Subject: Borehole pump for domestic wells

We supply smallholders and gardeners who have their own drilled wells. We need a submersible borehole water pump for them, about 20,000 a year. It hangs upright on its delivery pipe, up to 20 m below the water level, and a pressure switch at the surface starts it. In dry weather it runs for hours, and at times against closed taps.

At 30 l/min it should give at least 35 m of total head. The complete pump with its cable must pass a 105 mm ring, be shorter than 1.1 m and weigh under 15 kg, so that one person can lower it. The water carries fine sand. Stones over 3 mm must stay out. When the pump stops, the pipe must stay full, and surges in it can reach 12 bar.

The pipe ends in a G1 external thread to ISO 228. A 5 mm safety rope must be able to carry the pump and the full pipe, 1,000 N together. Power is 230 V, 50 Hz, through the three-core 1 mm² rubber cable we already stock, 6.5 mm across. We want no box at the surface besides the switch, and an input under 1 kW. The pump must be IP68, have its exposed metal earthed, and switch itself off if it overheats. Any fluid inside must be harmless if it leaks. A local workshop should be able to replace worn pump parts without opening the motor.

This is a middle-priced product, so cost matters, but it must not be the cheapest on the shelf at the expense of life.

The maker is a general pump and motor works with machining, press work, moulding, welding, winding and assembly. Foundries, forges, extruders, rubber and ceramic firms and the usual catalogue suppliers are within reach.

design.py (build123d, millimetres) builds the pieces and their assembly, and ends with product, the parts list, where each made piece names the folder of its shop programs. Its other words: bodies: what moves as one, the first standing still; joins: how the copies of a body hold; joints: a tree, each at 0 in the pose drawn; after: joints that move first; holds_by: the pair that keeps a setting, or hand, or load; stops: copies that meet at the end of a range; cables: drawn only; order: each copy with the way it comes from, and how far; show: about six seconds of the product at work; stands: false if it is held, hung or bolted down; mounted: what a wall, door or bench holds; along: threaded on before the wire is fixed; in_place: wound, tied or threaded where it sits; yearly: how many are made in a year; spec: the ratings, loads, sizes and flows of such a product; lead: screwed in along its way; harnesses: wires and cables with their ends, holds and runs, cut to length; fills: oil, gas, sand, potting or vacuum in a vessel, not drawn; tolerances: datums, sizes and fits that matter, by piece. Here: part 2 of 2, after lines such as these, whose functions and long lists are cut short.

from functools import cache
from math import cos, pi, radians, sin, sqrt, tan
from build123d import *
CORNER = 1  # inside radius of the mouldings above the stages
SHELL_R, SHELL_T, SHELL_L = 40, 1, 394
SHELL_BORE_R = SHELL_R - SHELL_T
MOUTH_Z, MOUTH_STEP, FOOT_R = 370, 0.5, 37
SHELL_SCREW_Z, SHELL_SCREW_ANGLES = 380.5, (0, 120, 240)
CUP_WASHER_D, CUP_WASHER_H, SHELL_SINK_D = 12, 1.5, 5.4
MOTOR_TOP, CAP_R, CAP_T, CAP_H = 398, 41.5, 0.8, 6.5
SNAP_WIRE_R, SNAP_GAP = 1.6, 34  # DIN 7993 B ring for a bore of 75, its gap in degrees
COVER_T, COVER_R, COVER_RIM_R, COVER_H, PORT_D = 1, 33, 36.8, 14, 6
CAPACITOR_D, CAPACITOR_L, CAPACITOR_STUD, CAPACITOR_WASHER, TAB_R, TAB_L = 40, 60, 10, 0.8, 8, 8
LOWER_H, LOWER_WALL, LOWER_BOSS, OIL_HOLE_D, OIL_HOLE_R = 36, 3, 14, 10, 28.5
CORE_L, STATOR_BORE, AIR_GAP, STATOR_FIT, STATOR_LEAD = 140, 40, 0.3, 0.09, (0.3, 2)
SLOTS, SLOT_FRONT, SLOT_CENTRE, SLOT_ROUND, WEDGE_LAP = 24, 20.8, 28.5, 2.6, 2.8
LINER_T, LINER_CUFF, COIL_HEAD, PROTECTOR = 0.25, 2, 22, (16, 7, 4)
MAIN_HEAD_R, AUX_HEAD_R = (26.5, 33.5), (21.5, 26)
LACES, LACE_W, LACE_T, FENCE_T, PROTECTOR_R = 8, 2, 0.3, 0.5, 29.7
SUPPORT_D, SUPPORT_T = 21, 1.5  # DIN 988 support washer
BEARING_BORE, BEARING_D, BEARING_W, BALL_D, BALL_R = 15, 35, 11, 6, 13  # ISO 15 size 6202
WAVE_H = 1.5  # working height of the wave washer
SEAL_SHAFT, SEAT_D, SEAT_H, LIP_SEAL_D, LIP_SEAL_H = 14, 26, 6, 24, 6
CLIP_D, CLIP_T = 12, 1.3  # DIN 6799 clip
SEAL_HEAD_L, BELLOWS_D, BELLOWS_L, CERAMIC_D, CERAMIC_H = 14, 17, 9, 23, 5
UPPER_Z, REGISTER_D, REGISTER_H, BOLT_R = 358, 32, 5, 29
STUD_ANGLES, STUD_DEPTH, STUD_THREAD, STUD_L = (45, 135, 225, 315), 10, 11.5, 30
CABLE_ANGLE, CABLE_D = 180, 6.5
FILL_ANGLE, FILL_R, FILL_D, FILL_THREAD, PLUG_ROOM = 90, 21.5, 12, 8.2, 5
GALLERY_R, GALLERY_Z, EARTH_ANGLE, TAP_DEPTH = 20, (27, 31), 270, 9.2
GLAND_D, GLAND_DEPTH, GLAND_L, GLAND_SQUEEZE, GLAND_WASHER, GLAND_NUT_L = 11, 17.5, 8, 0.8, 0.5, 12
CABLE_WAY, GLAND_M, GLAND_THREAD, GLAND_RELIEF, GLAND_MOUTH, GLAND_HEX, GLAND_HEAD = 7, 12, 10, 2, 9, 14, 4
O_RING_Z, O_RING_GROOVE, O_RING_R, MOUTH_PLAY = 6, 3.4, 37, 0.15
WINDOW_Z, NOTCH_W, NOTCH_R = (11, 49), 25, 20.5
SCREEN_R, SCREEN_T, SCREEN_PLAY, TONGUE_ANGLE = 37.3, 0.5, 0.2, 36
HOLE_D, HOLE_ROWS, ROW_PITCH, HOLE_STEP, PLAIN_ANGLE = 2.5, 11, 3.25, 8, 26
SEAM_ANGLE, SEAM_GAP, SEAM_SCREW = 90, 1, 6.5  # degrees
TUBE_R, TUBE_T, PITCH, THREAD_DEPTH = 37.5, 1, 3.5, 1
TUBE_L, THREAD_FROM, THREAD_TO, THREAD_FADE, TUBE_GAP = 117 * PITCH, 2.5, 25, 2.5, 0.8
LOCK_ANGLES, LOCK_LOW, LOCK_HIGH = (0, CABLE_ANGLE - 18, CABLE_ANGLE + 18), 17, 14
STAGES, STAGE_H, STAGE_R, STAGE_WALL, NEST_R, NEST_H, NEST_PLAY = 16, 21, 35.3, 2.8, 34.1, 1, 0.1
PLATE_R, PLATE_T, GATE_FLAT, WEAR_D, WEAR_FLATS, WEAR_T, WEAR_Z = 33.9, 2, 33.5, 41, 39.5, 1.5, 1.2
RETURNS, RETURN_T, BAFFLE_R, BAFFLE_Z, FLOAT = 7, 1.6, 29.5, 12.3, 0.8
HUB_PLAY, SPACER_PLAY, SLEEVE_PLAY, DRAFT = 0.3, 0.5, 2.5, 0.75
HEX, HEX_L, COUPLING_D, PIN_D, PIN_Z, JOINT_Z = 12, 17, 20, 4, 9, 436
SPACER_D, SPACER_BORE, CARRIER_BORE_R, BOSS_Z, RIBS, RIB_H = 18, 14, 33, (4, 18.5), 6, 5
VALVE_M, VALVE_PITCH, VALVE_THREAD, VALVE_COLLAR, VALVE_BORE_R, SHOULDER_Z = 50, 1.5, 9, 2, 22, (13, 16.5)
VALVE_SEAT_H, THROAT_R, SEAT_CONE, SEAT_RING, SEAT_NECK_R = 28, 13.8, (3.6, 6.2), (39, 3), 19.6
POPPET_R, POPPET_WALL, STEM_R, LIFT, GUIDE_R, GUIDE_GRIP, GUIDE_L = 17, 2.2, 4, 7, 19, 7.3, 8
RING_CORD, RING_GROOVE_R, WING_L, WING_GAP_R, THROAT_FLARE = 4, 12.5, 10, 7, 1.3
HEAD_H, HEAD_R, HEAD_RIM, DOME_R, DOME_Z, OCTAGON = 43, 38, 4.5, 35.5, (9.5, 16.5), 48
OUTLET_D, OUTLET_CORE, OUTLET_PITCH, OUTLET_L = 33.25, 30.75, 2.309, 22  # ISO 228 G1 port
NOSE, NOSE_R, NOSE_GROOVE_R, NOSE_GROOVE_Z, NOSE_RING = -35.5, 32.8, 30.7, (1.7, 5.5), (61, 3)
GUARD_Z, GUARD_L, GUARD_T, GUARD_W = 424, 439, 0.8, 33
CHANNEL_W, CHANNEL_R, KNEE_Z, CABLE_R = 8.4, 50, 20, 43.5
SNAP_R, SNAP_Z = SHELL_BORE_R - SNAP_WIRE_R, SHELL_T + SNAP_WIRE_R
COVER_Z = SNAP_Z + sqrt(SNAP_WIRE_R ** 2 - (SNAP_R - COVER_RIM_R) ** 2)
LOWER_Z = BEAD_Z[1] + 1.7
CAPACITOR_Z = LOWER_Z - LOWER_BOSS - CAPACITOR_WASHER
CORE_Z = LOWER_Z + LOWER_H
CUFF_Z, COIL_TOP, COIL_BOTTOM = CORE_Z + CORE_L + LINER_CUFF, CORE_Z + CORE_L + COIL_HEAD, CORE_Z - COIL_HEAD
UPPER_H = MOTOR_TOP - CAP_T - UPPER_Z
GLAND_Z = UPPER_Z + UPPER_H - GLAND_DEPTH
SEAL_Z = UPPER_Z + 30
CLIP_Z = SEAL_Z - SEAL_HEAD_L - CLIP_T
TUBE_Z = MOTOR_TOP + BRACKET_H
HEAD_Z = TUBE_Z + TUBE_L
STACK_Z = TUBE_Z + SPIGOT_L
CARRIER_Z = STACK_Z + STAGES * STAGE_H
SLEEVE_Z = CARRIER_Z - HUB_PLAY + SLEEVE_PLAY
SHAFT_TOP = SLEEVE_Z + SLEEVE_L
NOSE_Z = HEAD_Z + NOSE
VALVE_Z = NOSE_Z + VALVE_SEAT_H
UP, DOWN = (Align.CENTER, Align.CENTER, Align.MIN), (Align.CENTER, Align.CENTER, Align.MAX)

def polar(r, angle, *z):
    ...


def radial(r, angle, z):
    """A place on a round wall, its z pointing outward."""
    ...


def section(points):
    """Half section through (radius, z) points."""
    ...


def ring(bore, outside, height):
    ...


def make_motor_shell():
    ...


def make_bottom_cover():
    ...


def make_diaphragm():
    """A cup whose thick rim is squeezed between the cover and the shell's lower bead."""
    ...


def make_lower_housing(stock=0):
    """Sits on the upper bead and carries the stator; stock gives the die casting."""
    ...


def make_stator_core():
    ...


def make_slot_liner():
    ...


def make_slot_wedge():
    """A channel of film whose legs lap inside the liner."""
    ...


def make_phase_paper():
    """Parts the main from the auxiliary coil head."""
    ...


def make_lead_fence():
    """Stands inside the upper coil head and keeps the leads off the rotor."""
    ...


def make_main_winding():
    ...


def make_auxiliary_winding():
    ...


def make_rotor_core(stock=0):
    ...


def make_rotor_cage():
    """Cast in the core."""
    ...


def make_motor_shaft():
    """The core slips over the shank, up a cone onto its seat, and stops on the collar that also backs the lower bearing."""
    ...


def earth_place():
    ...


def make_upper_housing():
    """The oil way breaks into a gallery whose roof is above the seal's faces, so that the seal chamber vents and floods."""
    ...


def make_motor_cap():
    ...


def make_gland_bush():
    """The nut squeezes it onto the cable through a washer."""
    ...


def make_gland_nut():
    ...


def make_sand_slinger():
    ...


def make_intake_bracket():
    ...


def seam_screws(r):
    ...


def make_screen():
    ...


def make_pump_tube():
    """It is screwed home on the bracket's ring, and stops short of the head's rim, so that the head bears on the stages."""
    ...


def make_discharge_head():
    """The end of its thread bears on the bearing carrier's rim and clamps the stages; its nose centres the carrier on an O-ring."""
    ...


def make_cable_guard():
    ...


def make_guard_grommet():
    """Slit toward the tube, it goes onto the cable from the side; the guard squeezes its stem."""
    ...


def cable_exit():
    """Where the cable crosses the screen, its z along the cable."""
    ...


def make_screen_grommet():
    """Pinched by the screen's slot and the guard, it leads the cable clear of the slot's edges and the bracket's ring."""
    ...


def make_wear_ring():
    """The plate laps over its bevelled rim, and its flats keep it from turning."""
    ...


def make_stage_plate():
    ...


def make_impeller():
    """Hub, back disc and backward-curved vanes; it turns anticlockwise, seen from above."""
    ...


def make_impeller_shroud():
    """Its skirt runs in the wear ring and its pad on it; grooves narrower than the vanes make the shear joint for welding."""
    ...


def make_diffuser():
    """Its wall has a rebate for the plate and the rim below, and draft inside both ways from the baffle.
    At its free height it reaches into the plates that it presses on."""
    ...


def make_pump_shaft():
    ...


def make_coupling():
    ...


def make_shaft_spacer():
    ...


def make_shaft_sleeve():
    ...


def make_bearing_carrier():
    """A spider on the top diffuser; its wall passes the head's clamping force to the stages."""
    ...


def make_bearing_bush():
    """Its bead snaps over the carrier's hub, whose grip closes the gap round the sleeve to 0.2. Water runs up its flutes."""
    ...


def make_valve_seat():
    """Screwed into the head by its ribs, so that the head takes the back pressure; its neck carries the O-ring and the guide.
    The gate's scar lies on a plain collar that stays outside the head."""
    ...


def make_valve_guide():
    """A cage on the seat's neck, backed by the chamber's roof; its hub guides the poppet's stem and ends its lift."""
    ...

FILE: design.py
def make_poppet():
    """Guided at both ends: by wings in the throat and a fluted stem in the guide. Its lip reaches past the middle of the O-ring's cord.
    The ribbed floor lands in the seat's cone under the O-ring and takes the back pressure; the lip stays clear."""
    guide, groove, wall = THROAT_R - 0.3, RING_GROOVE_R, POPPET_WALL
    floor, under, tip = -RING_CORD, -RING_CORD - wall, -RING_CORD - wall - WING_L
    with BuildPart() as poppet:
        with BuildSketch(Plane.XZ, Plane.YZ) as wing:
            Polygon((0, tip), (0.85, tip), (1, under), (3, under), (3, floor), (0, floor), align=None)
            fillet(wing.vertices().sort_by_distance((1, under))[0], CORNER)
            mirror(about=Plane.YZ)
        extrude(amount=THROAT_R, both=True)
        revolve(section([(WING_GAP_R + 1, tip), (guide - 0.15, tip), (guide, under), (WING_GAP_R, under)]),
                mode=Mode.INTERSECT)  # the wings leave room for the shaft's screw
        with BuildSketch(Plane.XZ) as half:
            Polygon((0, under), (THROAT_R, under), (THROAT_R + wall * SEAT_CONE[0] / SEAT_CONE[1], floor), (groove, floor), (groove, 0),
                    (POPPET_R, 0), (POPPET_R, wall), (0, wall), align=None)
            fillet(half.vertices().group_by(Axis.X)[1], CORNER)
        revolve()
        with BuildSketch(Plane.XY.offset(wall)) as pockets:
            Circle(groove - 1.8)
            with PolarLocations(0, 2, angular_range=180):
                Rectangle(2 * groove, 2, mode=Mode.SUBTRACT)
            fillet(pockets.vertices(), CORNER)
        extrude(amount=floor - wall, taper=DRAFT, mode=Mode.SUBTRACT)
        fillet(poppet.edges(Select.LAST).group_by(Axis.Z)[0], 0.8 * CORNER)
        with BuildSketch(Plane.XY.offset(wall)) as stem:
            with PolarLocations(0, 2, angular_range=180):
                Rectangle(2 * STEM_R, 1.8)
            fillet(stem.vertices().sort_by_distance((0, 0))[:4], CORNER)
        extrude(amount=LIFT + GUIDE_L, taper=DRAFT)
    return poppet.part


# ---- Bought parts ----

def o_ring(bore, cord):
    with BuildPart() as part:
        Torus((bore + cord) / 2, cord / 2)
    return part.part


def bearing_rings():
    """The row of balls, drawn with the outer ring, runs in the inner ring's groove."""
    with BuildPart() as inner:
        add(ring(BEARING_BORE, 21.4, BEARING_W))
        with Locations((0, 0, BEARING_W / 2)):
            Torus(BALL_R, BALL_D / 2, mode=Mode.SUBTRACT)
    with BuildPart() as outer:
        add(ring(22, BEARING_D, BEARING_W))
        with Locations((0, 0, BEARING_W / 2)):
            Torus(BALL_R, BALL_D / 2 - 0.05)
    return inner.part, outer.part


def cross_screw(d, length, head_d, head_h, rim=None):
    """Domed above a rim of that height; without one, countersunk."""
    r, top = head_d / 2, head_h if rim else 0
    with BuildPart() as screw:
        with BuildSketch(Plane.XZ):
            with BuildLine():
                if rim:
                    Polyline((0, top), (0, -length), (d / 2, -length), (d / 2, 0), (r, 0), (r, rim))
                    TangentArc((0, top), (r, rim), tangent=(1, 0))
                else:
                    Polyline((0, 0), (0, -length), (d / 2, -length), (d / 2, -head_h), (r, 0), close=True)
            make_face()
        revolve()
        with BuildSketch(Plane.XZ, Plane.YZ):
            Polygon((-0.6 * d, top), (-0.15 * d, top - d / 2), (0.15 * d, top - d / 2), (0.6 * d, top), align=None)
        extrude(amount=d / 8, both=True, mode=Mode.SUBTRACT)
    return screw.part


def hexagon(flats, height, d, length=0):
    """A nut, or with a length a bolt."""
    with BuildPart() as part:
        with BuildSketch():
            RegularPolygon(flats / 2, 6, major_radius=False)
        extrude(amount=height)
        if length:
            Cylinder(d / 2, length, align=DOWN)
        else:
            Hole(d / 2)
    return part.part


def make_cup_washer():
    r, h = CUP_WASHER_D / 2, CUP_WASHER_H
    with BuildPart() as washer:
        revolve(section([(4.2 - h, 0), (r, 0), (r, h), (4.2, h)]))
        fillet(washer.edges().filter_by(GeomType.CIRCLE).group_by(Axis.Z)[-1], 1.1)
    return washer.part


def make_snap_ring():
    """Round wire lies in the foot's bend; the cover's rim bears inside its middle and spreads it."""
    with BuildPart() as snap:
        with BuildSketch(Plane.XZ), Locations((SNAP_R, 0)):
            Circle(SNAP_WIRE_R)
        revolve(revolution_arc=360 - SNAP_GAP)
    return snap.part


def lace(over=0):
    """A stitch of tape round both coil heads, and over what lies on them."""
    with BuildPart() as stitch:
        with BuildSketch(Plane.XZ), Locations(((AUX_HEAD_R[0] + MAIN_HEAD_R[1]) / 2, (LINER_CUFF + COIL_HEAD + over) / 2)):
            for t, mode in ((LACE_T, Mode.ADD), (0, Mode.SUBTRACT)):
                RectangleRounded(MAIN_HEAD_R[1] - AUX_HEAD_R[0] + 2 * t, COIL_HEAD + over - LINER_CUFF + 2 * t, 1 + t, mode=mode)
        extrude(amount=LACE_W / 2, both=True)
    return stitch.part


def make_thermal_protector():
    with BuildPart() as protector:
        Box(*PROTECTOR, align=UP)
        fillet(protector.edges().filter_by(Axis.X), 1.5)
    return protector.part


def make_capacitor():
    with BuildPart() as capacitor:
        Cylinder(CAPACITOR_D / 2, CAPACITOR_L, align=DOWN)
        Cylinder(4, CAPACITOR_STUD, align=UP)
        with Locations((0, 0, -CAPACITOR_L)), PolarLocations(TAB_R, 2):
            Box(4.8, 0.8, TAB_L, align=DOWN)
    return capacitor.part


def make_clip():
    with BuildPart() as clip:
        add(ring(CLIP_D, 23, CLIP_T))
        with Locations((CLIP_D, 0)):
            Box(2 * CLIP_D, 10.2, 4, mode=Mode.SUBTRACT)
    return clip.part


def make_seal_head():
    """Spring cup, spring and carbon face round the bellows, at working length."""
    r, bellows, h = SEAL_SHAFT / 2 + 0.8, BELLOWS_D / 2, SEAL_HEAD_L
    with BuildPart() as seal:
        revolve(section([(bellows, 0), (12.5, 0), (12.5, 2), (11.5, 2), (11.5, h - 6), (12.5, h - 6), (12.5, h - 2), (10.5, h - 2),
                         (10.5, h), (r, h), (r, BELLOWS_L), (bellows, BELLOWS_L)]))
    return seal.part


def make_seal_cup():
    with BuildPart() as cup:
        add(ring(CERAMIC_D - 4, SEAT_D + 0.6, SEAT_H))
        Cylinder(CERAMIC_D / 2, CERAMIC_H, align=UP, mode=Mode.SUBTRACT)
    return cup.part


if __name__ == "__main__":
    stages = [Pos(Z=STACK_Z + k * STAGE_H) for k in range(STAGES)]
    slots = [Pos(Z=CORE_Z - LINER_CUFF) * Rot(Z=k * 360 / SLOTS) for k in range(SLOTS)]
    studs = [Pos(polar(BOLT_R, a, MOTOR_TOP)) for a in STUD_ANGLES]
    shell_screws = [radial(SHELL_R + MOUTH_STEP, a, SHELL_SCREW_Z) for a in SHELL_SCREW_ANGLES]
    locks = [radial(TUBE_R + GUARD_T * bool(a), a, z) for z in (TUBE_Z + LOCK_LOW, HEAD_Z - LOCK_HIGH) for a in LOCK_ANGLES]
    bearings = [Pos(Z=LOWER_Z), Pos(Z=UPPER_Z)]
    earth = Pos(Z=UPPER_Z - 0.8) * earth_place()  # over the ring terminal
    filler = Pos(polar(FILL_R, FILL_ANGLE, UPPER_Z + UPPER_H))
    gland = Pos(-BOLT_R, 0, GLAND_Z + GLAND_L - GLAND_SQUEEZE)
    heads = [Pos(Z=CORE_Z) * Rot(X=180), Pos(Z=CORE_Z + CORE_L)]
    paper, stitch, long_stitch = make_phase_paper(), lace(), lace(PROTECTOR[2])
    liner, plate, wear, diffuser = make_slot_liner(), make_stage_plate(), make_wear_ring(), make_diffuser()
    wedge, impeller, shroud, cup_washer = make_slot_wedge(), make_impeller(), make_impeller_shroud(), make_cup_washer()
    inner_ring, outer_ring = bearing_rings()
    stud, spring_washer, nut = Cylinder(3, STUD_L, align=DOWN), ring(6.1, 11.8, 1.6), hexagon(10, 5.2, 6)
    shell_screw, lock_screw, screen_screw = cross_screw(4, 10, 8.4, 2.2), cross_screw(4, 8, 9.4, 2.5, 0.5), cross_screw(3, 6, 5.6, 2.4, 1.5)
    assembly = Compound(children=[
        Pos() * make_motor_shell(),  # Motor shell-1
        Pos(Z=SNAP_Z) * make_snap_ring(),  # Snap ring-1
        Pos(Z=COVER_Z) * make_bottom_cover(),  # Bottom cover-1
        Pos(Z=COVER_Z + COVER_T) * make_diaphragm(),  # Diaphragm-1
        Pos(Z=LOWER_Z) * make_lower_housing(),  # Lower housing-1
        Pos(Z=CAPACITOR_Z) * ring(8.4, 15, CAPACITOR_WASHER),  # Capacitor lock washer-1
        Pos(Z=CAPACITOR_Z) * make_capacitor(),  # Capacitor-1
        Pos(Z=CORE_Z) * make_stator_core(),  # Stator core-1
        *[place * liner for place in slots],  # Slot liner
        *[place * wedge for place in slots],  # Slot wedge
        Pos(Z=CORE_Z) * make_main_winding(),  # Main winding-1
        Pos(Z=CORE_Z) * make_auxiliary_winding(),  # Auxiliary winding-1
        *[Pos(Z=z) * paper for z in (COIL_BOTTOM, CUFF_Z)],  # Phase paper
        Pos(0, PROTECTOR_R, COIL_TOP) * make_thermal_protector(),  # Thermal protector-1
        *[head * Rot(Z=(k + 0.5) * 360 / LACES) * stitch for head in heads for k in range(LACES)],  # Lacing
        *[heads[1] * Rot(Z=90 + side * 180 / SLOTS) * long_stitch for side in (-1, 1)],  # Protector lacing
        Pos(Z=CUFF_Z) * make_lead_fence(),  # Lead fence-1
        Pos(Z=CORE_Z) * make_rotor_core(),  # Rotor core-1
        Pos(Z=CORE_Z) * make_rotor_cage(),  # Rotor cage-1
        Pos(Z=LOWER_Z) * make_motor_shaft(),  # Motor shaft-1
        Pos(Z=UPPER_Z - SUPPORT_T) * ring(BEARING_BORE + 0.1, SUPPORT_D, SUPPORT_T),  # Support washer-1
        *[place * inner_ring for place in bearings],  # Bearing inner ring
        *[place * outer_ring for place in bearings],  # Bearing outer ring
        Pos(Z=UPPER_Z + BEARING_W) * ring(28, 34.5, WAVE_H),  # Wave washer-1
        Pos(Z=CLIP_Z) * make_clip(),  # Seal clip-1
        Pos(Z=SEAL_Z - SEAL_HEAD_L) * make_seal_head(),  # Seal head-1
        Pos(Z=SEAL_Z - SEAL_HEAD_L) * ring(SEAL_SHAFT - 0.5, BELLOWS_D, BELLOWS_L),  # Seal bellows-1
        Pos(Z=SEAL_Z) * ring(SEAL_SHAFT + 1, CERAMIC_D, CERAMIC_H),  # Seal seat-1
        Pos(Z=SEAL_Z) * make_seal_cup(),  # Seal cup-1
        Pos(Z=UPPER_Z) * make_upper_housing(),  # Upper housing-1
        Pos(Z=UPPER_Z + O_RING_Z) * o_ring(2 * O_RING_R, 2.5),  # Housing O-ring-1
        earth * ring(4.3, 8, 0.5),  # Earth lock washer-1
        earth * Pos(Z=0.5) * cross_screw(4, 8, 8, 3.1, 2),  # Earth screw-1
        *[place * cup_washer for place in shell_screws],  # Cup washer
        *[place * Pos(Z=CUP_WASHER_H) * shell_screw for place in shell_screws],  # Shell screw
        Pos(Z=MOTOR_TOP) * make_motor_cap(),  # Motor cap-1
        Pos(-BOLT_R, 0, GLAND_Z) * make_gland_bush(),  # Gland bush-1
        gland * ring(CABLE_WAY, GLAND_D - 0.2, GLAND_WASHER),  # Gland washer-1
        gland * Pos(Z=GLAND_WASHER + GLAND_NUT_L) * Rot(Z=30) * make_gland_nut(),  # Gland nut-1
        filler * ring(5.3, 10, 1),  # Plug washer-1
        filler * Pos(Z=1) * cross_screw(5, 8, 9.5, 3.7, 2.3),  # Fill plug-1
        Pos(Z=MOTOR_TOP + REGISTER_H - LIP_SEAL_H) * ring(SEAL_SHAFT, LIP_SEAL_D, LIP_SEAL_H),  # Lip seal-1
        Pos(Z=MOTOR_TOP + REGISTER_H + 1) * make_sand_slinger(),  # Sand slinger-1
        *[place * Pos(Z=STUD_L - STUD_DEPTH - CAP_T) * stud for place in studs],  # Stud
        Pos(Z=MOTOR_TOP) * make_intake_bracket(),  # Intake bracket-1
        *[place * Pos(Z=WINDOW_Z[0]) * spring_washer for place in studs],  # Spring washer
        *[place * Pos(Z=WINDOW_Z[0] + 1.6) * nut for place in studs],  # Nut
        Pos(Z=MOTOR_TOP) * make_screen(),  # Screen-1
        *[Pos(Z=MOTOR_TOP) * place * screen_screw for place in seam_screws(SCREEN_R + SCREEN_T)],  # Screen screw
        cable_exit() * make_screen_grommet(),  # Screen grommet-1
        Pos(Z=JOINT_Z) * make_pump_shaft(),  # Pump shaft-1
        Pos(Z=JOINT_Z) * make_coupling(),  # Coupling-1
        radial(-COUPLING_D / 2, 90, JOINT_Z + PIN_Z) * ring(2.4, PIN_D, COUPLING_D),  # Coupling pin-1
        Pos(Z=JOINT_Z + HEX_L) * make_shaft_spacer(),  # Shaft spacer-1
        *[place * plate for place in stages],  # Stage plate
        *[place * Pos(Z=WEAR_Z) * wear for place in stages],  # Wear ring
        *[place * shroud for place in stages],  # Impeller shroud
        *[place * impeller for place in stages],  # Impeller
        *[place * diffuser for place in stages],  # Diffuser
        Pos(Z=SLEEVE_Z) * make_shaft_sleeve(),  # Shaft sleeve-1
        Pos(Z=SHAFT_TOP) * ring(5.3, 15, 1.2),  # Shaft washer-1
        Pos(Z=SHAFT_TOP + 1.2) * ring(5.1, 9.2, 1.2),  # Shaft spring washer-1
        Pos(Z=SHAFT_TOP + 2.4) * hexagon(8, 3.5, 5, 10),  # Shaft screw-1
        Pos(Z=CARRIER_Z) * make_bearing_carrier(),  # Bearing carrier-1
        Pos(Z=CARRIER_Z + BOSS_Z[0]) * make_bearing_bush(),  # Bearing bush-1
        Pos(Z=NOSE_Z + sum(NOSE_GROOVE_Z) / 2) * o_ring(*NOSE_RING),  # Head O-ring-1
        Pos(Z=NOSE_Z) * make_valve_seat(),  # Valve seat-1
        Pos(Z=(NOSE_Z + SHOULDER_Z[1] + VALVE_Z - GUIDE_GRIP) / 2) * o_ring(*SEAT_RING),  # Seat O-ring-1
        Pos(Z=VALVE_Z) * make_poppet(),  # Poppet-1
        Pos(Z=VALVE_Z - RING_CORD / 2) * o_ring(2 * RING_GROOVE_R, RING_CORD),  # Poppet O-ring-1
        Pos(Z=VALVE_Z) * make_valve_guide(),  # Valve guide-1
        Pos(Z=TUBE_Z) * make_pump_tube(),  # Pump tube-1
        Pos(Z=HEAD_Z) * make_discharge_head(),  # Discharge head-1
        Pos(Z=GUARD_Z) * Rot(Z=CABLE_ANGLE) * make_cable_guard(),  # Cable guard-1
        Pos(Z=GUARD_Z + GUARD_L) * Rot(Z=CABLE_ANGLE) * make_guard_grommet(),  # Guard grommet-1
        *[place * lock_screw for place in locks],  # Tube screw
    ])


def copies(name, count):
    return [f"{name}-{k + 1}" for k in range(count)]


def made(name, material, finish, **more):
    return {name: {"folder": name.lower().replace(" ", "_"), "material": material, "finish": finish, **more}}


def stainless(name, **more):
    return {"bought": name, "material": STAINLESS, "finish": "stainless steel", **more}


def thread(d, pitch, place, start, end, male=False):
    return {"male": male, "d": d, "pitch": pitch, "from": (place * Pos(Z=start)).position, "to": (place * Pos(Z=end)).position}


def put(*names, way=(0, 0, 1), travel=60, **more):
    return {"put": list(names), "from": way, "travel": travel, **more}


def terminal(on, by, at, out, **more):
    return {"on": on, "by": by, "at": at, "out": out, **more}


def sleeved(*via):
    """A lead in glass sleeving, which also covers its joint to the winding."""
    return {"via": list(via), "cover": "white sleeve"}


STAINLESS, BLUE, LEAD_WIRE = "stainless steel 304", "#17487a paint", "0.5 mm2 PTFE"
SEAL_HEAD = "mechanical seal head 14 mm: sprung carbon face on NBR bellows"
SEAL_SEAT = "mechanical seal seat 14 mm: ceramic ring in NBR cup"
ABOVE, BELOW, OUTWARD = (0, 0, 1), (0, 0, -1), polar(1, CABLE_ANGLE, 0)
TAB_Z, SPLICE_Z = CAPACITOR_Z - CAPACITOR_L, UPPER_Z - 10
LACING = copies("Lacing", 2 * LACES) + copies("Protector lacing", 2)
GUARD_TOP, EACH_STAGE = GUARD_Z + GUARD_L, range(1, STAGES + 1)
INTAKE, OUTLET = polar(25, 315, MOTOR_TOP + 35), (0, 0, HEAD_Z + HEAD_H - 5)
VOLTS, AMPS, MAIN_AMPS, AUX_AMPS = 230, 3.9, 3, 2

product = {
    "name": "Submersible borehole pump",
    "yearly": 20000,
    "pieces": {
        **made("Motor shell", STAINLESS, "stainless steel"),
        **made("Bottom cover", STAINLESS, "stainless steel"),
        **made("Diaphragm", "rubber NBR", "black rubber"),
        **made("Lower housing", "aluminium A380", "aluminium"),
        **made("Stator core", "electrical steel M400-50A", "steel"),
        **made("Slot liner", "polyester film", "white plastic", flexible=True),
        **made("Slot wedge", "polyester film", "white plastic"),
        **made("Phase paper", "polyester film", "white plastic", flexible=True),
        **made("Lead fence", "polyester film", "white plastic", flexible=True),
        **made("Main winding", "copper winding", "copper"),
        **made("Auxiliary winding", "copper winding", "copper"),
        **made("Rotor core", "electrical steel M400-50A", "steel"),
        **made("Rotor cage", "aluminium A380", "aluminium"),
        **made("Motor shaft", "stainless steel 420", "stainless steel"),
        **made("Upper housing", "cast iron", "dark grey paint",
               threads=[thread(GLAND_M, 1, Pos(-BOLT_R, 0, UPPER_H), 0, -GLAND_THREAD),
                        *[thread(6, 1, Pos(polar(BOLT_R, a, UPPER_H)), 0, -STUD_THREAD) for a in STUD_ANGLES]]),
        **made("Motor cap", STAINLESS, "stainless steel"),
        **made("Gland bush", "rubber NBR", "black rubber"),
        **made("Gland nut", "brass CW617N", "brass", threads=[thread(GLAND_M, 1, Pos(), -GLAND_RELIEF, GLAND_RELIEF - GLAND_NUT_L, True)]),
        **made("Sand slinger", "rubber NBR", "black rubber"),
        **made("Intake bracket", "cast iron", BLUE),
        **made("Screen", STAINLESS, "stainless steel", flexible=True),
        **made("Screen grommet", "rubber EPDM", "black rubber"),
        **made("Pump shaft", STAINLESS, "stainless steel"),
        **made("Coupling", STAINLESS, "stainless steel"),
        **made("Shaft spacer", STAINLESS, "stainless steel"),
        **made("Stage plate", "PC", "grey plastic"),
        **made("Wear ring", "ceramic Al2O3", "white plastic"),
        **made("Impeller shroud", "acetal (POM)", "#e8e0c4 plastic"),
        **made("Impeller", "acetal (POM)", "#e8e0c4 plastic"),
        **made("Diffuser", "PC", "grey plastic"),
        **made("Shaft sleeve", STAINLESS, "stainless steel"),
        **made("Bearing carrier", "PP-GF30", "black plastic"),
        **made("Bearing bush", "rubber NBR", "black rubber"),
        **made("Valve seat", "PP-GF30", "black plastic", threads=[thread(VALVE_M, VALVE_PITCH, Pos(), 0, VALVE_THREAD, True)]),
        **made("Valve guide", "PP-GF30", "black plastic"),
        **made("Poppet", "acetal (POM)", "white plastic"),
        **made("Pump tube", STAINLESS, "stainless steel"),
        **made("Discharge head", "cast iron", BLUE, threads=[thread(OUTLET_D, OUTLET_PITCH, Pos(Z=HEAD_H), 0, -OUTLET_L),
                                                             thread(VALVE_M, VALVE_PITCH, Pos(Z=NOSE), 0, VALVE_THREAD + 1)]),
        **made("Cable guard", STAINLESS, "stainless steel"),
        **made("Guard grommet", "rubber EPDM", "black rubber"),
        "Bearing inner ring": {"bought": "BEARING 6202"},
        "Bearing outer ring": {"bought": "BEARING 6202"},  # its balls are drawn as one ring
        "Wave washer": {"bought": "bearing preload wave washer 28 x 34.5", "material": "spring steel",
                        "finish": "blackened steel", "grams": 1},  # drawn flat at its working height
        "Seal clip": {"bought": "DIN6799 12"},
        "Support washer": {"bought": "DIN 988 support washer 15 x 21 x 1.5", "material": "spring steel", "finish": "blackened steel"},
        "Seal head": stainless(SEAL_HEAD, grams=12),  # the carbon face is drawn with its holder
        "Seal bellows": {"bought": SEAL_HEAD, "material": "rubber NBR", "finish": "black rubber", "grams": 2},
        "Seal seat": {"bought": SEAL_SEAT, "material": "ceramic Al2O3", "finish": "white plastic", "grams": 5},
        "Seal cup": {"bought": SEAL_SEAT, "material": "rubber NBR", "finish": "black rubber", "grams": 1},
        **{name: {"bought": "braided polyester lacing tape 2 mm", "material": "fabric", "finish": "white plastic"}
           for name in ("Lacing", "Protector lacing")},
        "Lip seal": {"bought": "shaft lip seal 14 x 24 x 6", "material": "rubber NBR", "finish": "black rubber", "grams": 3},
        "Housing O-ring": {"bought": "ORING 74x2.5", "material": "rubber NBR"},
        "Head O-ring": {"bought": "ORING 61x3", "material": "rubber EPDM"},
        "Seat O-ring": {"bought": "ORING 39x3", "material": "rubber EPDM"},
        "Poppet O-ring": {"bought": "ORING 24x4", "material": "rubber EPDM"},  # stretched 4% in its groove
        "Capacitor": {"bought": "motor run capacitor 20 uF 450 V with M8 stud and 4.8 tabs", "finish": "white plastic", "grams": 85,
                      "threads": [thread(8, 1.25, Pos(), 0, CAPACITOR_STUD, True)]},
        "Thermal protector": {"bought": "thermal cut-out switch 250 V 10 A 130 C with leads", "material": "PBT-GF30",
                              "finish": "white plastic", "grams": 3},
        "Capacitor lock washer": stainless("DIN 6798 serrated lock washer M8"),
        "Snap ring": stainless("DIN 7993 B round wire circlip for bore 75", flexible=True),
        "Gland washer": stainless("cable gland thrust washer 7 x 10.8 x 0.5"),
        "Earth screw": stainless("ISO7045 M4x8"),
        "Earth lock washer": stainless("DIN 6798 serrated lock washer M4"),
        "Fill plug": stainless("ISO7045 M5x8"),
        "Plug washer": {"bought": "NYLON M5"},
        "Cup washer": stainless("countersunk cup washer M4"),
        "Shell screw": stainless("ISO 7046 cross-recessed countersunk screw M4x10 with locking patch",
                                 threads=[thread(4, 0.7, Pos(), -2.2, -10, True)]),
        "Tube screw": stainless("cross-recessed truss head screw M4x8 with locking patch", threads=[thread(4, 0.7, Pos(), 0, -8, True)]),
        "Screen screw": stainless("ISO7045 M3x6"),  # with a locking patch
        "Stud": stainless("ROD M6x30"),
        "Spring washer": stainless("DIN 127 spring washer M6"),
        "Nut": stainless("ISO4032 M6"),
        "Coupling pin": stainless("ISO 8752 spring pin 4 x 20"),
        "Shaft washer": stainless("ISO 7093 large washer M5"),
        "Shaft spring washer": stainless("DIN 127 spring washer M5"),
        "Shaft screw": stainless("ISO4017 M5x10"),
    },
    "bodies": {
        "casing": ["Motor shell-1"],
        "rotor": ["Motor shaft-1", "Rotor core-1", "Rotor cage-1", *copies("Bearing inner ring", 2), "Seal clip-1", "Seal head-1",
                  "Seal bellows-1", "Support washer-1", "Sand slinger-1", "Coupling-1", "Coupling pin-1", "Pump shaft-1",
                  "Shaft spacer-1", "Shaft sleeve-1", "Shaft washer-1", "Shaft spring washer-1", "Shaft screw-1"],
        **{f"impeller {k}": [f"Impeller-{k}", f"Impeller shroud-{k}"] for k in EACH_STAGE},
        "poppet": ["Poppet-1", "Poppet O-ring-1"],
    },
    "joins": [
        ["Stator core-1", "Motor shell-1", "press"], ["Snap ring-1", "Motor shell-1", "snap"],
        ["Diaphragm-1", "Motor shell-1", "press"], ["Bottom cover-1", "Diaphragm-1", "press"],
        *[[liner, "Stator core-1", "glue"] for liner in copies("Slot liner", SLOTS)],  # varnish
        *[[*pair, "glue"] for pair in zip(copies("Slot wedge", SLOTS), copies("Slot liner", SLOTS))],
        ["Main winding-1", "Slot liner-1", "glue"], ["Auxiliary winding-1", f"Slot liner-{SLOTS}", "glue"],
        *[[paper, "Auxiliary winding-1", "glue"] for paper in copies("Phase paper", 2)], ["Thermal protector-1", "Main winding-1", "glue"],
        *[[stitch, "Main winding-1", "glue"] for stitch in LACING],  # varnished with the coils
        ["Rotor cage-1", "Rotor core-1", "overmould"], ["Motor shaft-1", "Rotor core-1", "press"],
        *[[inner, "Motor shaft-1", "press"] for inner in copies("Bearing inner ring", 2)],
        ["Seal clip-1", "Motor shaft-1", "snap"], ["Seal bellows-1", "Motor shaft-1", "press"], ["Seal cup-1", "Upper housing-1", "press"],
        ["Lip seal-1", "Upper housing-1", "press"], ["Sand slinger-1", "Motor shaft-1", "press"],
        ["Coupling pin-1", "Coupling-1", "press"], ["Coupling pin-1", "Pump shaft-1", "press"],
        *[[f"Stage plate-{k}", f"Wear ring-{k}", "overmould"] for k in EACH_STAGE],
        *[[f"Impeller shroud-{k}", f"Impeller-{k}", "weld"] for k in EACH_STAGE],  # ultrasonic
        ["Bearing bush-1", "Bearing carrier-1", "press"], ["Valve guide-1", "Valve seat-1", "press"],
    ],
    "joints": [
        {"name": "spin", "type": "hinge", "on": "casing", "moves": "rotor", "at": [0, 0, UPPER_Z], "axis": ABOVE},
        {"name": "valve", "type": "slide", "on": "casing", "moves": "poppet", "at": [0, 0, VALVE_Z], "axis": ABOVE, "range": [0, LIFT],
         "holds_by": "load"},
        *[{"name": f"float {k}", "type": "slide", "on": "rotor", "moves": f"impeller {k}", "at": [0, 0, STACK_Z + (k - 0.5) * STAGE_H],
           "axis": ABOVE, "range": [0, FLOAT], "holds_by": "load", "after": {f"float {j}": FLOAT for j in EACH_STAGE[k:]}}
          for k in EACH_STAGE],  # a rising hub takes those above it along
    ],
    "stops": [{"joint": "valve", "at": 0, "between": ["Poppet-1", "Valve seat-1"]},
              {"joint": "valve", "at": LIFT, "between": ["Poppet-1", "Valve guide-1"]},
              *[{"joint": f"float {k}", "at": at, "between": [f"{moving}-{k}", f"{fixed}-{k}"]} for k in EACH_STAGE
                for at, moving, fixed in ((0, "Impeller shroud", "Wear ring"), (FLOAT, "Impeller", "Diffuser"))]],
    "order": [
        put("Motor shell-1"),
        # The inserter draws wedges and coils in with one stroke; the coil heads are formed afterwards
        {"group": "stator", "steps": [put("Stator core-1"), put(*copies("Slot liner", SLOTS), travel=CORE_L + 10),
                                      put(*copies("Slot wedge", SLOTS), travel=CORE_L + 10),
                                      *[{"put": [f"{phase} winding-1"], "in_place": "wound"} for phase in ("Main", "Auxiliary")],
                                      put("Phase paper-1", way=BELOW), put("Phase paper-2"), put("Thermal protector-1"),
                                      {"put": LACING, "in_place": "tied"}, put("Lead fence-1"),
                                      *[put(name, way=BELOW) for name in ("Lower housing-1", "Capacitor lock washer-1", "Capacitor-1")]]},
        put("@stator", travel=SHELL_L),  # pressed into the warmed shell through its wide mouth, until the housing sits on the upper bead
        # The cage is cast in its core, which goes onto the shaft hot; the rotor is ground and balanced before the bearings go on
        {"group": "rotor", "steps": [put("Rotor core-1"), put("Rotor cage-1"), put("Motor shaft-1", way=BELOW, travel=300),
                                     put("Bearing inner ring-1", "Bearing outer ring-1", way=BELOW), put("Support washer-1", travel=90),
                                     put("Bearing inner ring-2", "Bearing outer ring-2", travel=80), put("Wave washer-1", travel=80),
                                     put("Seal clip-1", way=(-1, 0, 0)), put("Seal head-1", "Seal bellows-1", travel=70)]},
        put("@rotor", travel=SHELL_L),
        {"group": "upper end", "steps": [put("Upper housing-1"), put("Seal seat-1", "Seal cup-1", way=BELOW),
                                         *[put(name, way=BELOW) for name in ("Housing O-ring-1", "Earth lock washer-1", "Earth screw-1")],
                                         put("Motor cap-1"), put(*copies("Stud", 4)),
                                         put("Gland bush-1"), put("Gland washer-1"), put("Gland nut-1")]},
        put("@upper end", travel=90),  # glanded and earthed on the bench, and spliced to the stator's leads above the shell's mouth
        *[put(f"{name}-{k + 1}", way=polar(1, a, 0)) for k, a in enumerate(SHELL_SCREW_ANGLES) for name in ("Cup washer", "Shell screw")],
        put("Diaphragm-1", way=BELOW), put("Bottom cover-1", way=BELOW), put("Snap ring-1", way=BELOW),
        put("Plug washer-1"), put("Fill plug-1"), put("Lip seal-1"), put("Sand slinger-1"),  # once the oil is in, under vacuum
        put("Intake bracket-1"),
        *[{"put": [f"{name}-{k + 1}"], "path": [[0, 0, 12], polar(30, a, 0)]} for k, a in enumerate(STUD_ANGLES)
          for name in ("Spring washer", "Nut")],
        {"group": "shaft", "steps": [put("Pump shaft-1"), put("Coupling-1", way=BELOW), put("Coupling pin-1", way=(0, 1, 0))]},
        put("@shaft", travel=90), put("Shaft spacer-1", travel=TUBE_L),
        *[step for k in EACH_STAGE for step in (
            {"group": f"plate {k}", "steps": [put(f"Wear ring-{k}"), put(f"Stage plate-{k}", way=BELOW, travel=5)]},
            {"group": f"wheel {k}", "steps": [put(f"Impeller shroud-{k}"), put(f"Impeller-{k}", travel=10)]},
            *[put(name, travel=TUBE_L - k * STAGE_H) for name in (f"@plate {k}", f"@wheel {k}", f"Diffuser-{k}")])],
        put("Shaft sleeve-1"), put("Shaft washer-1"), put("Shaft spring washer-1"), put("Shaft screw-1"),
        {"group": "top bearing", "steps": [put("Bearing carrier-1"), put("Bearing bush-1", way=BELOW)]},
        put("@top bearing"),
        {"group": "poppet", "steps": [put("Poppet-1"), put("Poppet O-ring-1", way=BELOW)]},
        {"group": "valve", "steps": [put("Valve seat-1"), put("Seat O-ring-1"), put("@poppet"), put("Valve guide-1")]},
        {"group": "head", "steps": [put("Discharge head-1"), put("@valve", way=BELOW), put("Head O-ring-1", way=BELOW)]},
        # The tube is screwed home, and the head three flats past touching, on PTFE paste: that clamps the stages with about 3.5 kN.
        # The lock holes are then drilled through tube and castings, in a jig that locates in the cable notch
        {"put": ["Pump tube-1"], "path": [[0, 0, 8 * PITCH], [0, 0, TUBE_L]], "lead": PITCH, "at": [0, 0, TUBE_Z]},
        {"put": ["@head"], "path": [[0, 0, 8 * PITCH], [0, 0, 20]], "lead": PITCH, "at": [0, 0, HEAD_Z]},
        {"put": ["Screen-1"], "in_place": "opened"},  # the band is sprung open and closed round the bracket
        *[put(f"Screen screw-{k + 1}", way=polar(1, SEAM_ANGLE + side * SEAM_SCREW, 0)) for k, side in enumerate((-1, 1))],
        {"put": ["Screen grommet-1"], "path": [[0, 0, 2], polar(8, CABLE_ANGLE, 0), polar(30, CABLE_ANGLE, 0)]},
        {"group": "guard", "steps": [put("Cable guard-1"), put("Guard grommet-1")]},
        put("@guard", way=OUTWARD),
        *[put(f"Tube screw-{k + 1}", way=polar(1, a, 0)) for k, a in enumerate(2 * LOCK_ANGLES)],
    ],
    # Live runs through the cut-out to both windings; the auxiliary one returns to neutral through the capacitor.
    "harnesses": [
        {"name": "Capacitor leads", "after": "Capacitor-1",
         "ends": {**{f"tag{k}": terminal("Capacitor-1", "flag 4.8", polar(TAB_R, a, TAB_Z - TAB_L / 2), polar(1, a, 0),
                                         fitted_in_place=True)  # crimped on once the lead is through its oil hole
                     for k, a in enumerate((0, 180))},
                  "main": terminal("Main winding-1", "solder", polar(30, 0, COIL_BOTTOM), BELOW, after="Thermal protector-1"),
                  "aux": terminal("Auxiliary winding-1", "solder", polar(24.5, 180, COIL_BOTTOM), BELOW, after="Thermal protector-1")},
         "runs": [sleeved(f"tag{k}", 99, polar(26, a, TAB_Z + 5), polar(OIL_HOLE_R, a, LOWER_Z), coil)
                  for k, (a, coil) in enumerate(((0, "main"), (180, "aux")))],
         "wires": [["N", "tag0.1", "main.1", f"{LEAD_WIRE} blue", AUX_AMPS], ["AUX", "tag1.1", "aux.1", f"{LEAD_WIRE} red", AUX_AMPS]]},
        {"name": "Cut-out lead", "after": "Thermal protector-1",
         "ends": {"cutout": terminal("Thermal protector-1", "lead", (PROTECTOR[0] / 2, PROTECTOR_R, COIL_TOP + 2), (1, 0, 0)),
                  "main": terminal("Main winding-1", "solder", polar(30, 10, COIL_TOP), ABOVE),
                  "aux": terminal("Auxiliary winding-1", "solder", polar(24, -35, COIL_TOP), ABOVE)},
         "runs": [sleeved("cutout", 42, "main"), sleeved("main", 32, "aux")],
         "wires": [["COMMON", "cutout.1", "main.1", f"{LEAD_WIRE} black", AMPS],
                   ["COMMON", "main.1", "aux.1", f"{LEAD_WIRE} black", AUX_AMPS]]},

        # The cable runs on to the breaker and pressure switch at the surface; only its first bend is drawn
        # The stator's leads make a turn round the fence, long enough to crimp or renew the insulated splices with the motor open
        {"name": "Supply cable", "after": "@upper end",
         "ends": {"surface": {"by": "open", "at": polar(44, 85, GUARD_TOP - 60), "out": ABOVE},
                  "jacket": {"by": "strip", "at": (-BOLT_R, 0, UPPER_Z - 2), "along": BELOW},
                  **{net: {"by": "splice", "at": (0, r, SPLICE_Z), "along": (1, 0, 0)} for net, r in (("L", 27), ("N", 33))},
                  "live": terminal("Thermal protector-1", "lead", (-PROTECTOR[0] / 2, PROTECTOR_R, COIL_TOP + 2), (-1, 0, 0),
                                   after="Thermal protector-1"),
                  "neutral": terminal("Main winding-1", "solder", polar(31, 140, COIL_TOP), ABOVE, after="Thermal protector-1"),
                  "earth": terminal("Earth screw-1", "ring M4", polar(BOLT_R, EARTH_ANGLE, UPPER_Z), polar(1, EARTH_ANGLE + 105, 0),
                                    row=BELOW, after="Earth screw-1", fitted_in_place=True)},
         "holds": {"gland": {"by": "Gland bush-1", "at": (-BOLT_R, 0, GLAND_Z + GLAND_L / 2), "along": ABOVE},
                   "exit": {"by": "Screen grommet-1", "at": cable_exit().position, "along": cable_exit().z_axis.direction,
                            "after": "Screen grommet-1"},
                   "grommet": {"by": "Guard grommet-1", "at": (-CABLE_R, 0, GUARD_TOP - 5), "along": ABOVE, "after": "@guard"}},
         "runs": [["surface", 148, polar(44, 85, GUARD_TOP - 20), polar(44, 135, GUARD_TOP + 22), "grommet", 424.5,
                   (-CABLE_R, 0, HEAD_Z - 50), (-CABLE_R - 2.5, 0, TUBE_Z), "exit", 55, "gland", 27.8, "jacket"],
                  ["jacket", 49, polar(27, 135, SPLICE_Z), "L"], ["jacket", 57, polar(33, 135, SPLICE_Z), "N"],
                  sleeved("L", 170, *[polar(26, a, SPLICE_Z - 3) for a in (0, -90)], polar(26, 180, COIL_TOP + 3), "live"),
                  sleeved("N", 195, *[polar(35, a, SPLICE_Z - 3) for a in (0, -90)], polar(35, 180, COIL_TOP + 7), "neutral"),
                  ["jacket", 175, *[polar(31, a, COIL_TOP + 4) for a in (215, 270, 325)], polar(31, 20, SPLICE_Z - 3),
                   polar(31, 345, UPPER_Z - 3), "earth"]],  # the earth core lies in a bight, so that it comes taut last
         "cables": [{"kind": "3x1 rubber cable", "d": CABLE_D, "from": "surface", "to": "jacket",
                     "cores": [["L", "1", "1", "brown", AMPS], ["N", "2", "2", "blue", AMPS], ["PE", "3", "3", "green-yellow", 0]]}],
         "wires": [["L", "jacket.1", "L.1", "1 mm2 brown", AMPS], ["L", "L.1", "live.1", f"{LEAD_WIRE} brown", AMPS],
                   ["N", "jacket.2", "N.1", "1 mm2 blue", AMPS], ["N", "N.1", "neutral.1", f"{LEAD_WIRE} blue", AMPS],
                   ["PE", "jacket.3", "earth.1", "1 mm2 green-yellow"]]},
    ],
    "show": [{"move": {"spin": 360, "valve": LIFT}, "seconds": 1}, {"move": {"spin": 2520}, "seconds": 4, "steady": True},
             {"move": {"spin": 2880, "valve": 0}, "seconds": 1}],
    "fills": [{"in": "Motor shell-1", "of": "mineral oil", "litres": 0.65}],  # food-grade white oil
    "tolerances": {"Motor shell": {"features": [{"at": [SHELL_BORE_R, 0, CORE_Z + CORE_L / 2], "size": "H8"}]}},  # as broached
    "stands": False, "mounted": ["Discharge head-1"],
    # A 0.55 kW motor, 1.85 N m at 2800 rpm: 69 m (6.8 bar) shut, 48 m at 30 l/min. The drive is tried at twice that torque,
    # the stages at 1.5 times that pressure, the shut valve at a 14 bar surge from the riser, and tube and head at 21 bar.
    "spec": {"size": [None, 83, 910], "volts": VOLTS, "watts": 850, "ip": 68,
             "mates": [["Discharge head-1", "G1 port", [0, 0, HEAD_Z + HEAD_H], ABOVE]],
             "loads": [{"in": "Pump tube-1", "bar": 21}, {"in": "Discharge head-1", "bar": 21}, {"in": f"Diffuser-{STAGES}", "bar": 10.2},
                       {"in": "Valve seat-1", "bar": 14}, {"joint": "spin", "newton_metres": 3.7}],
             "flows": [{"of": "water", "bar": 6.8, "in": INTAKE, "out": OUTLET, "open": {"valve": LIFT}, "shut": {"valve": 0},
                        "bore": HOLE_D}]},
}
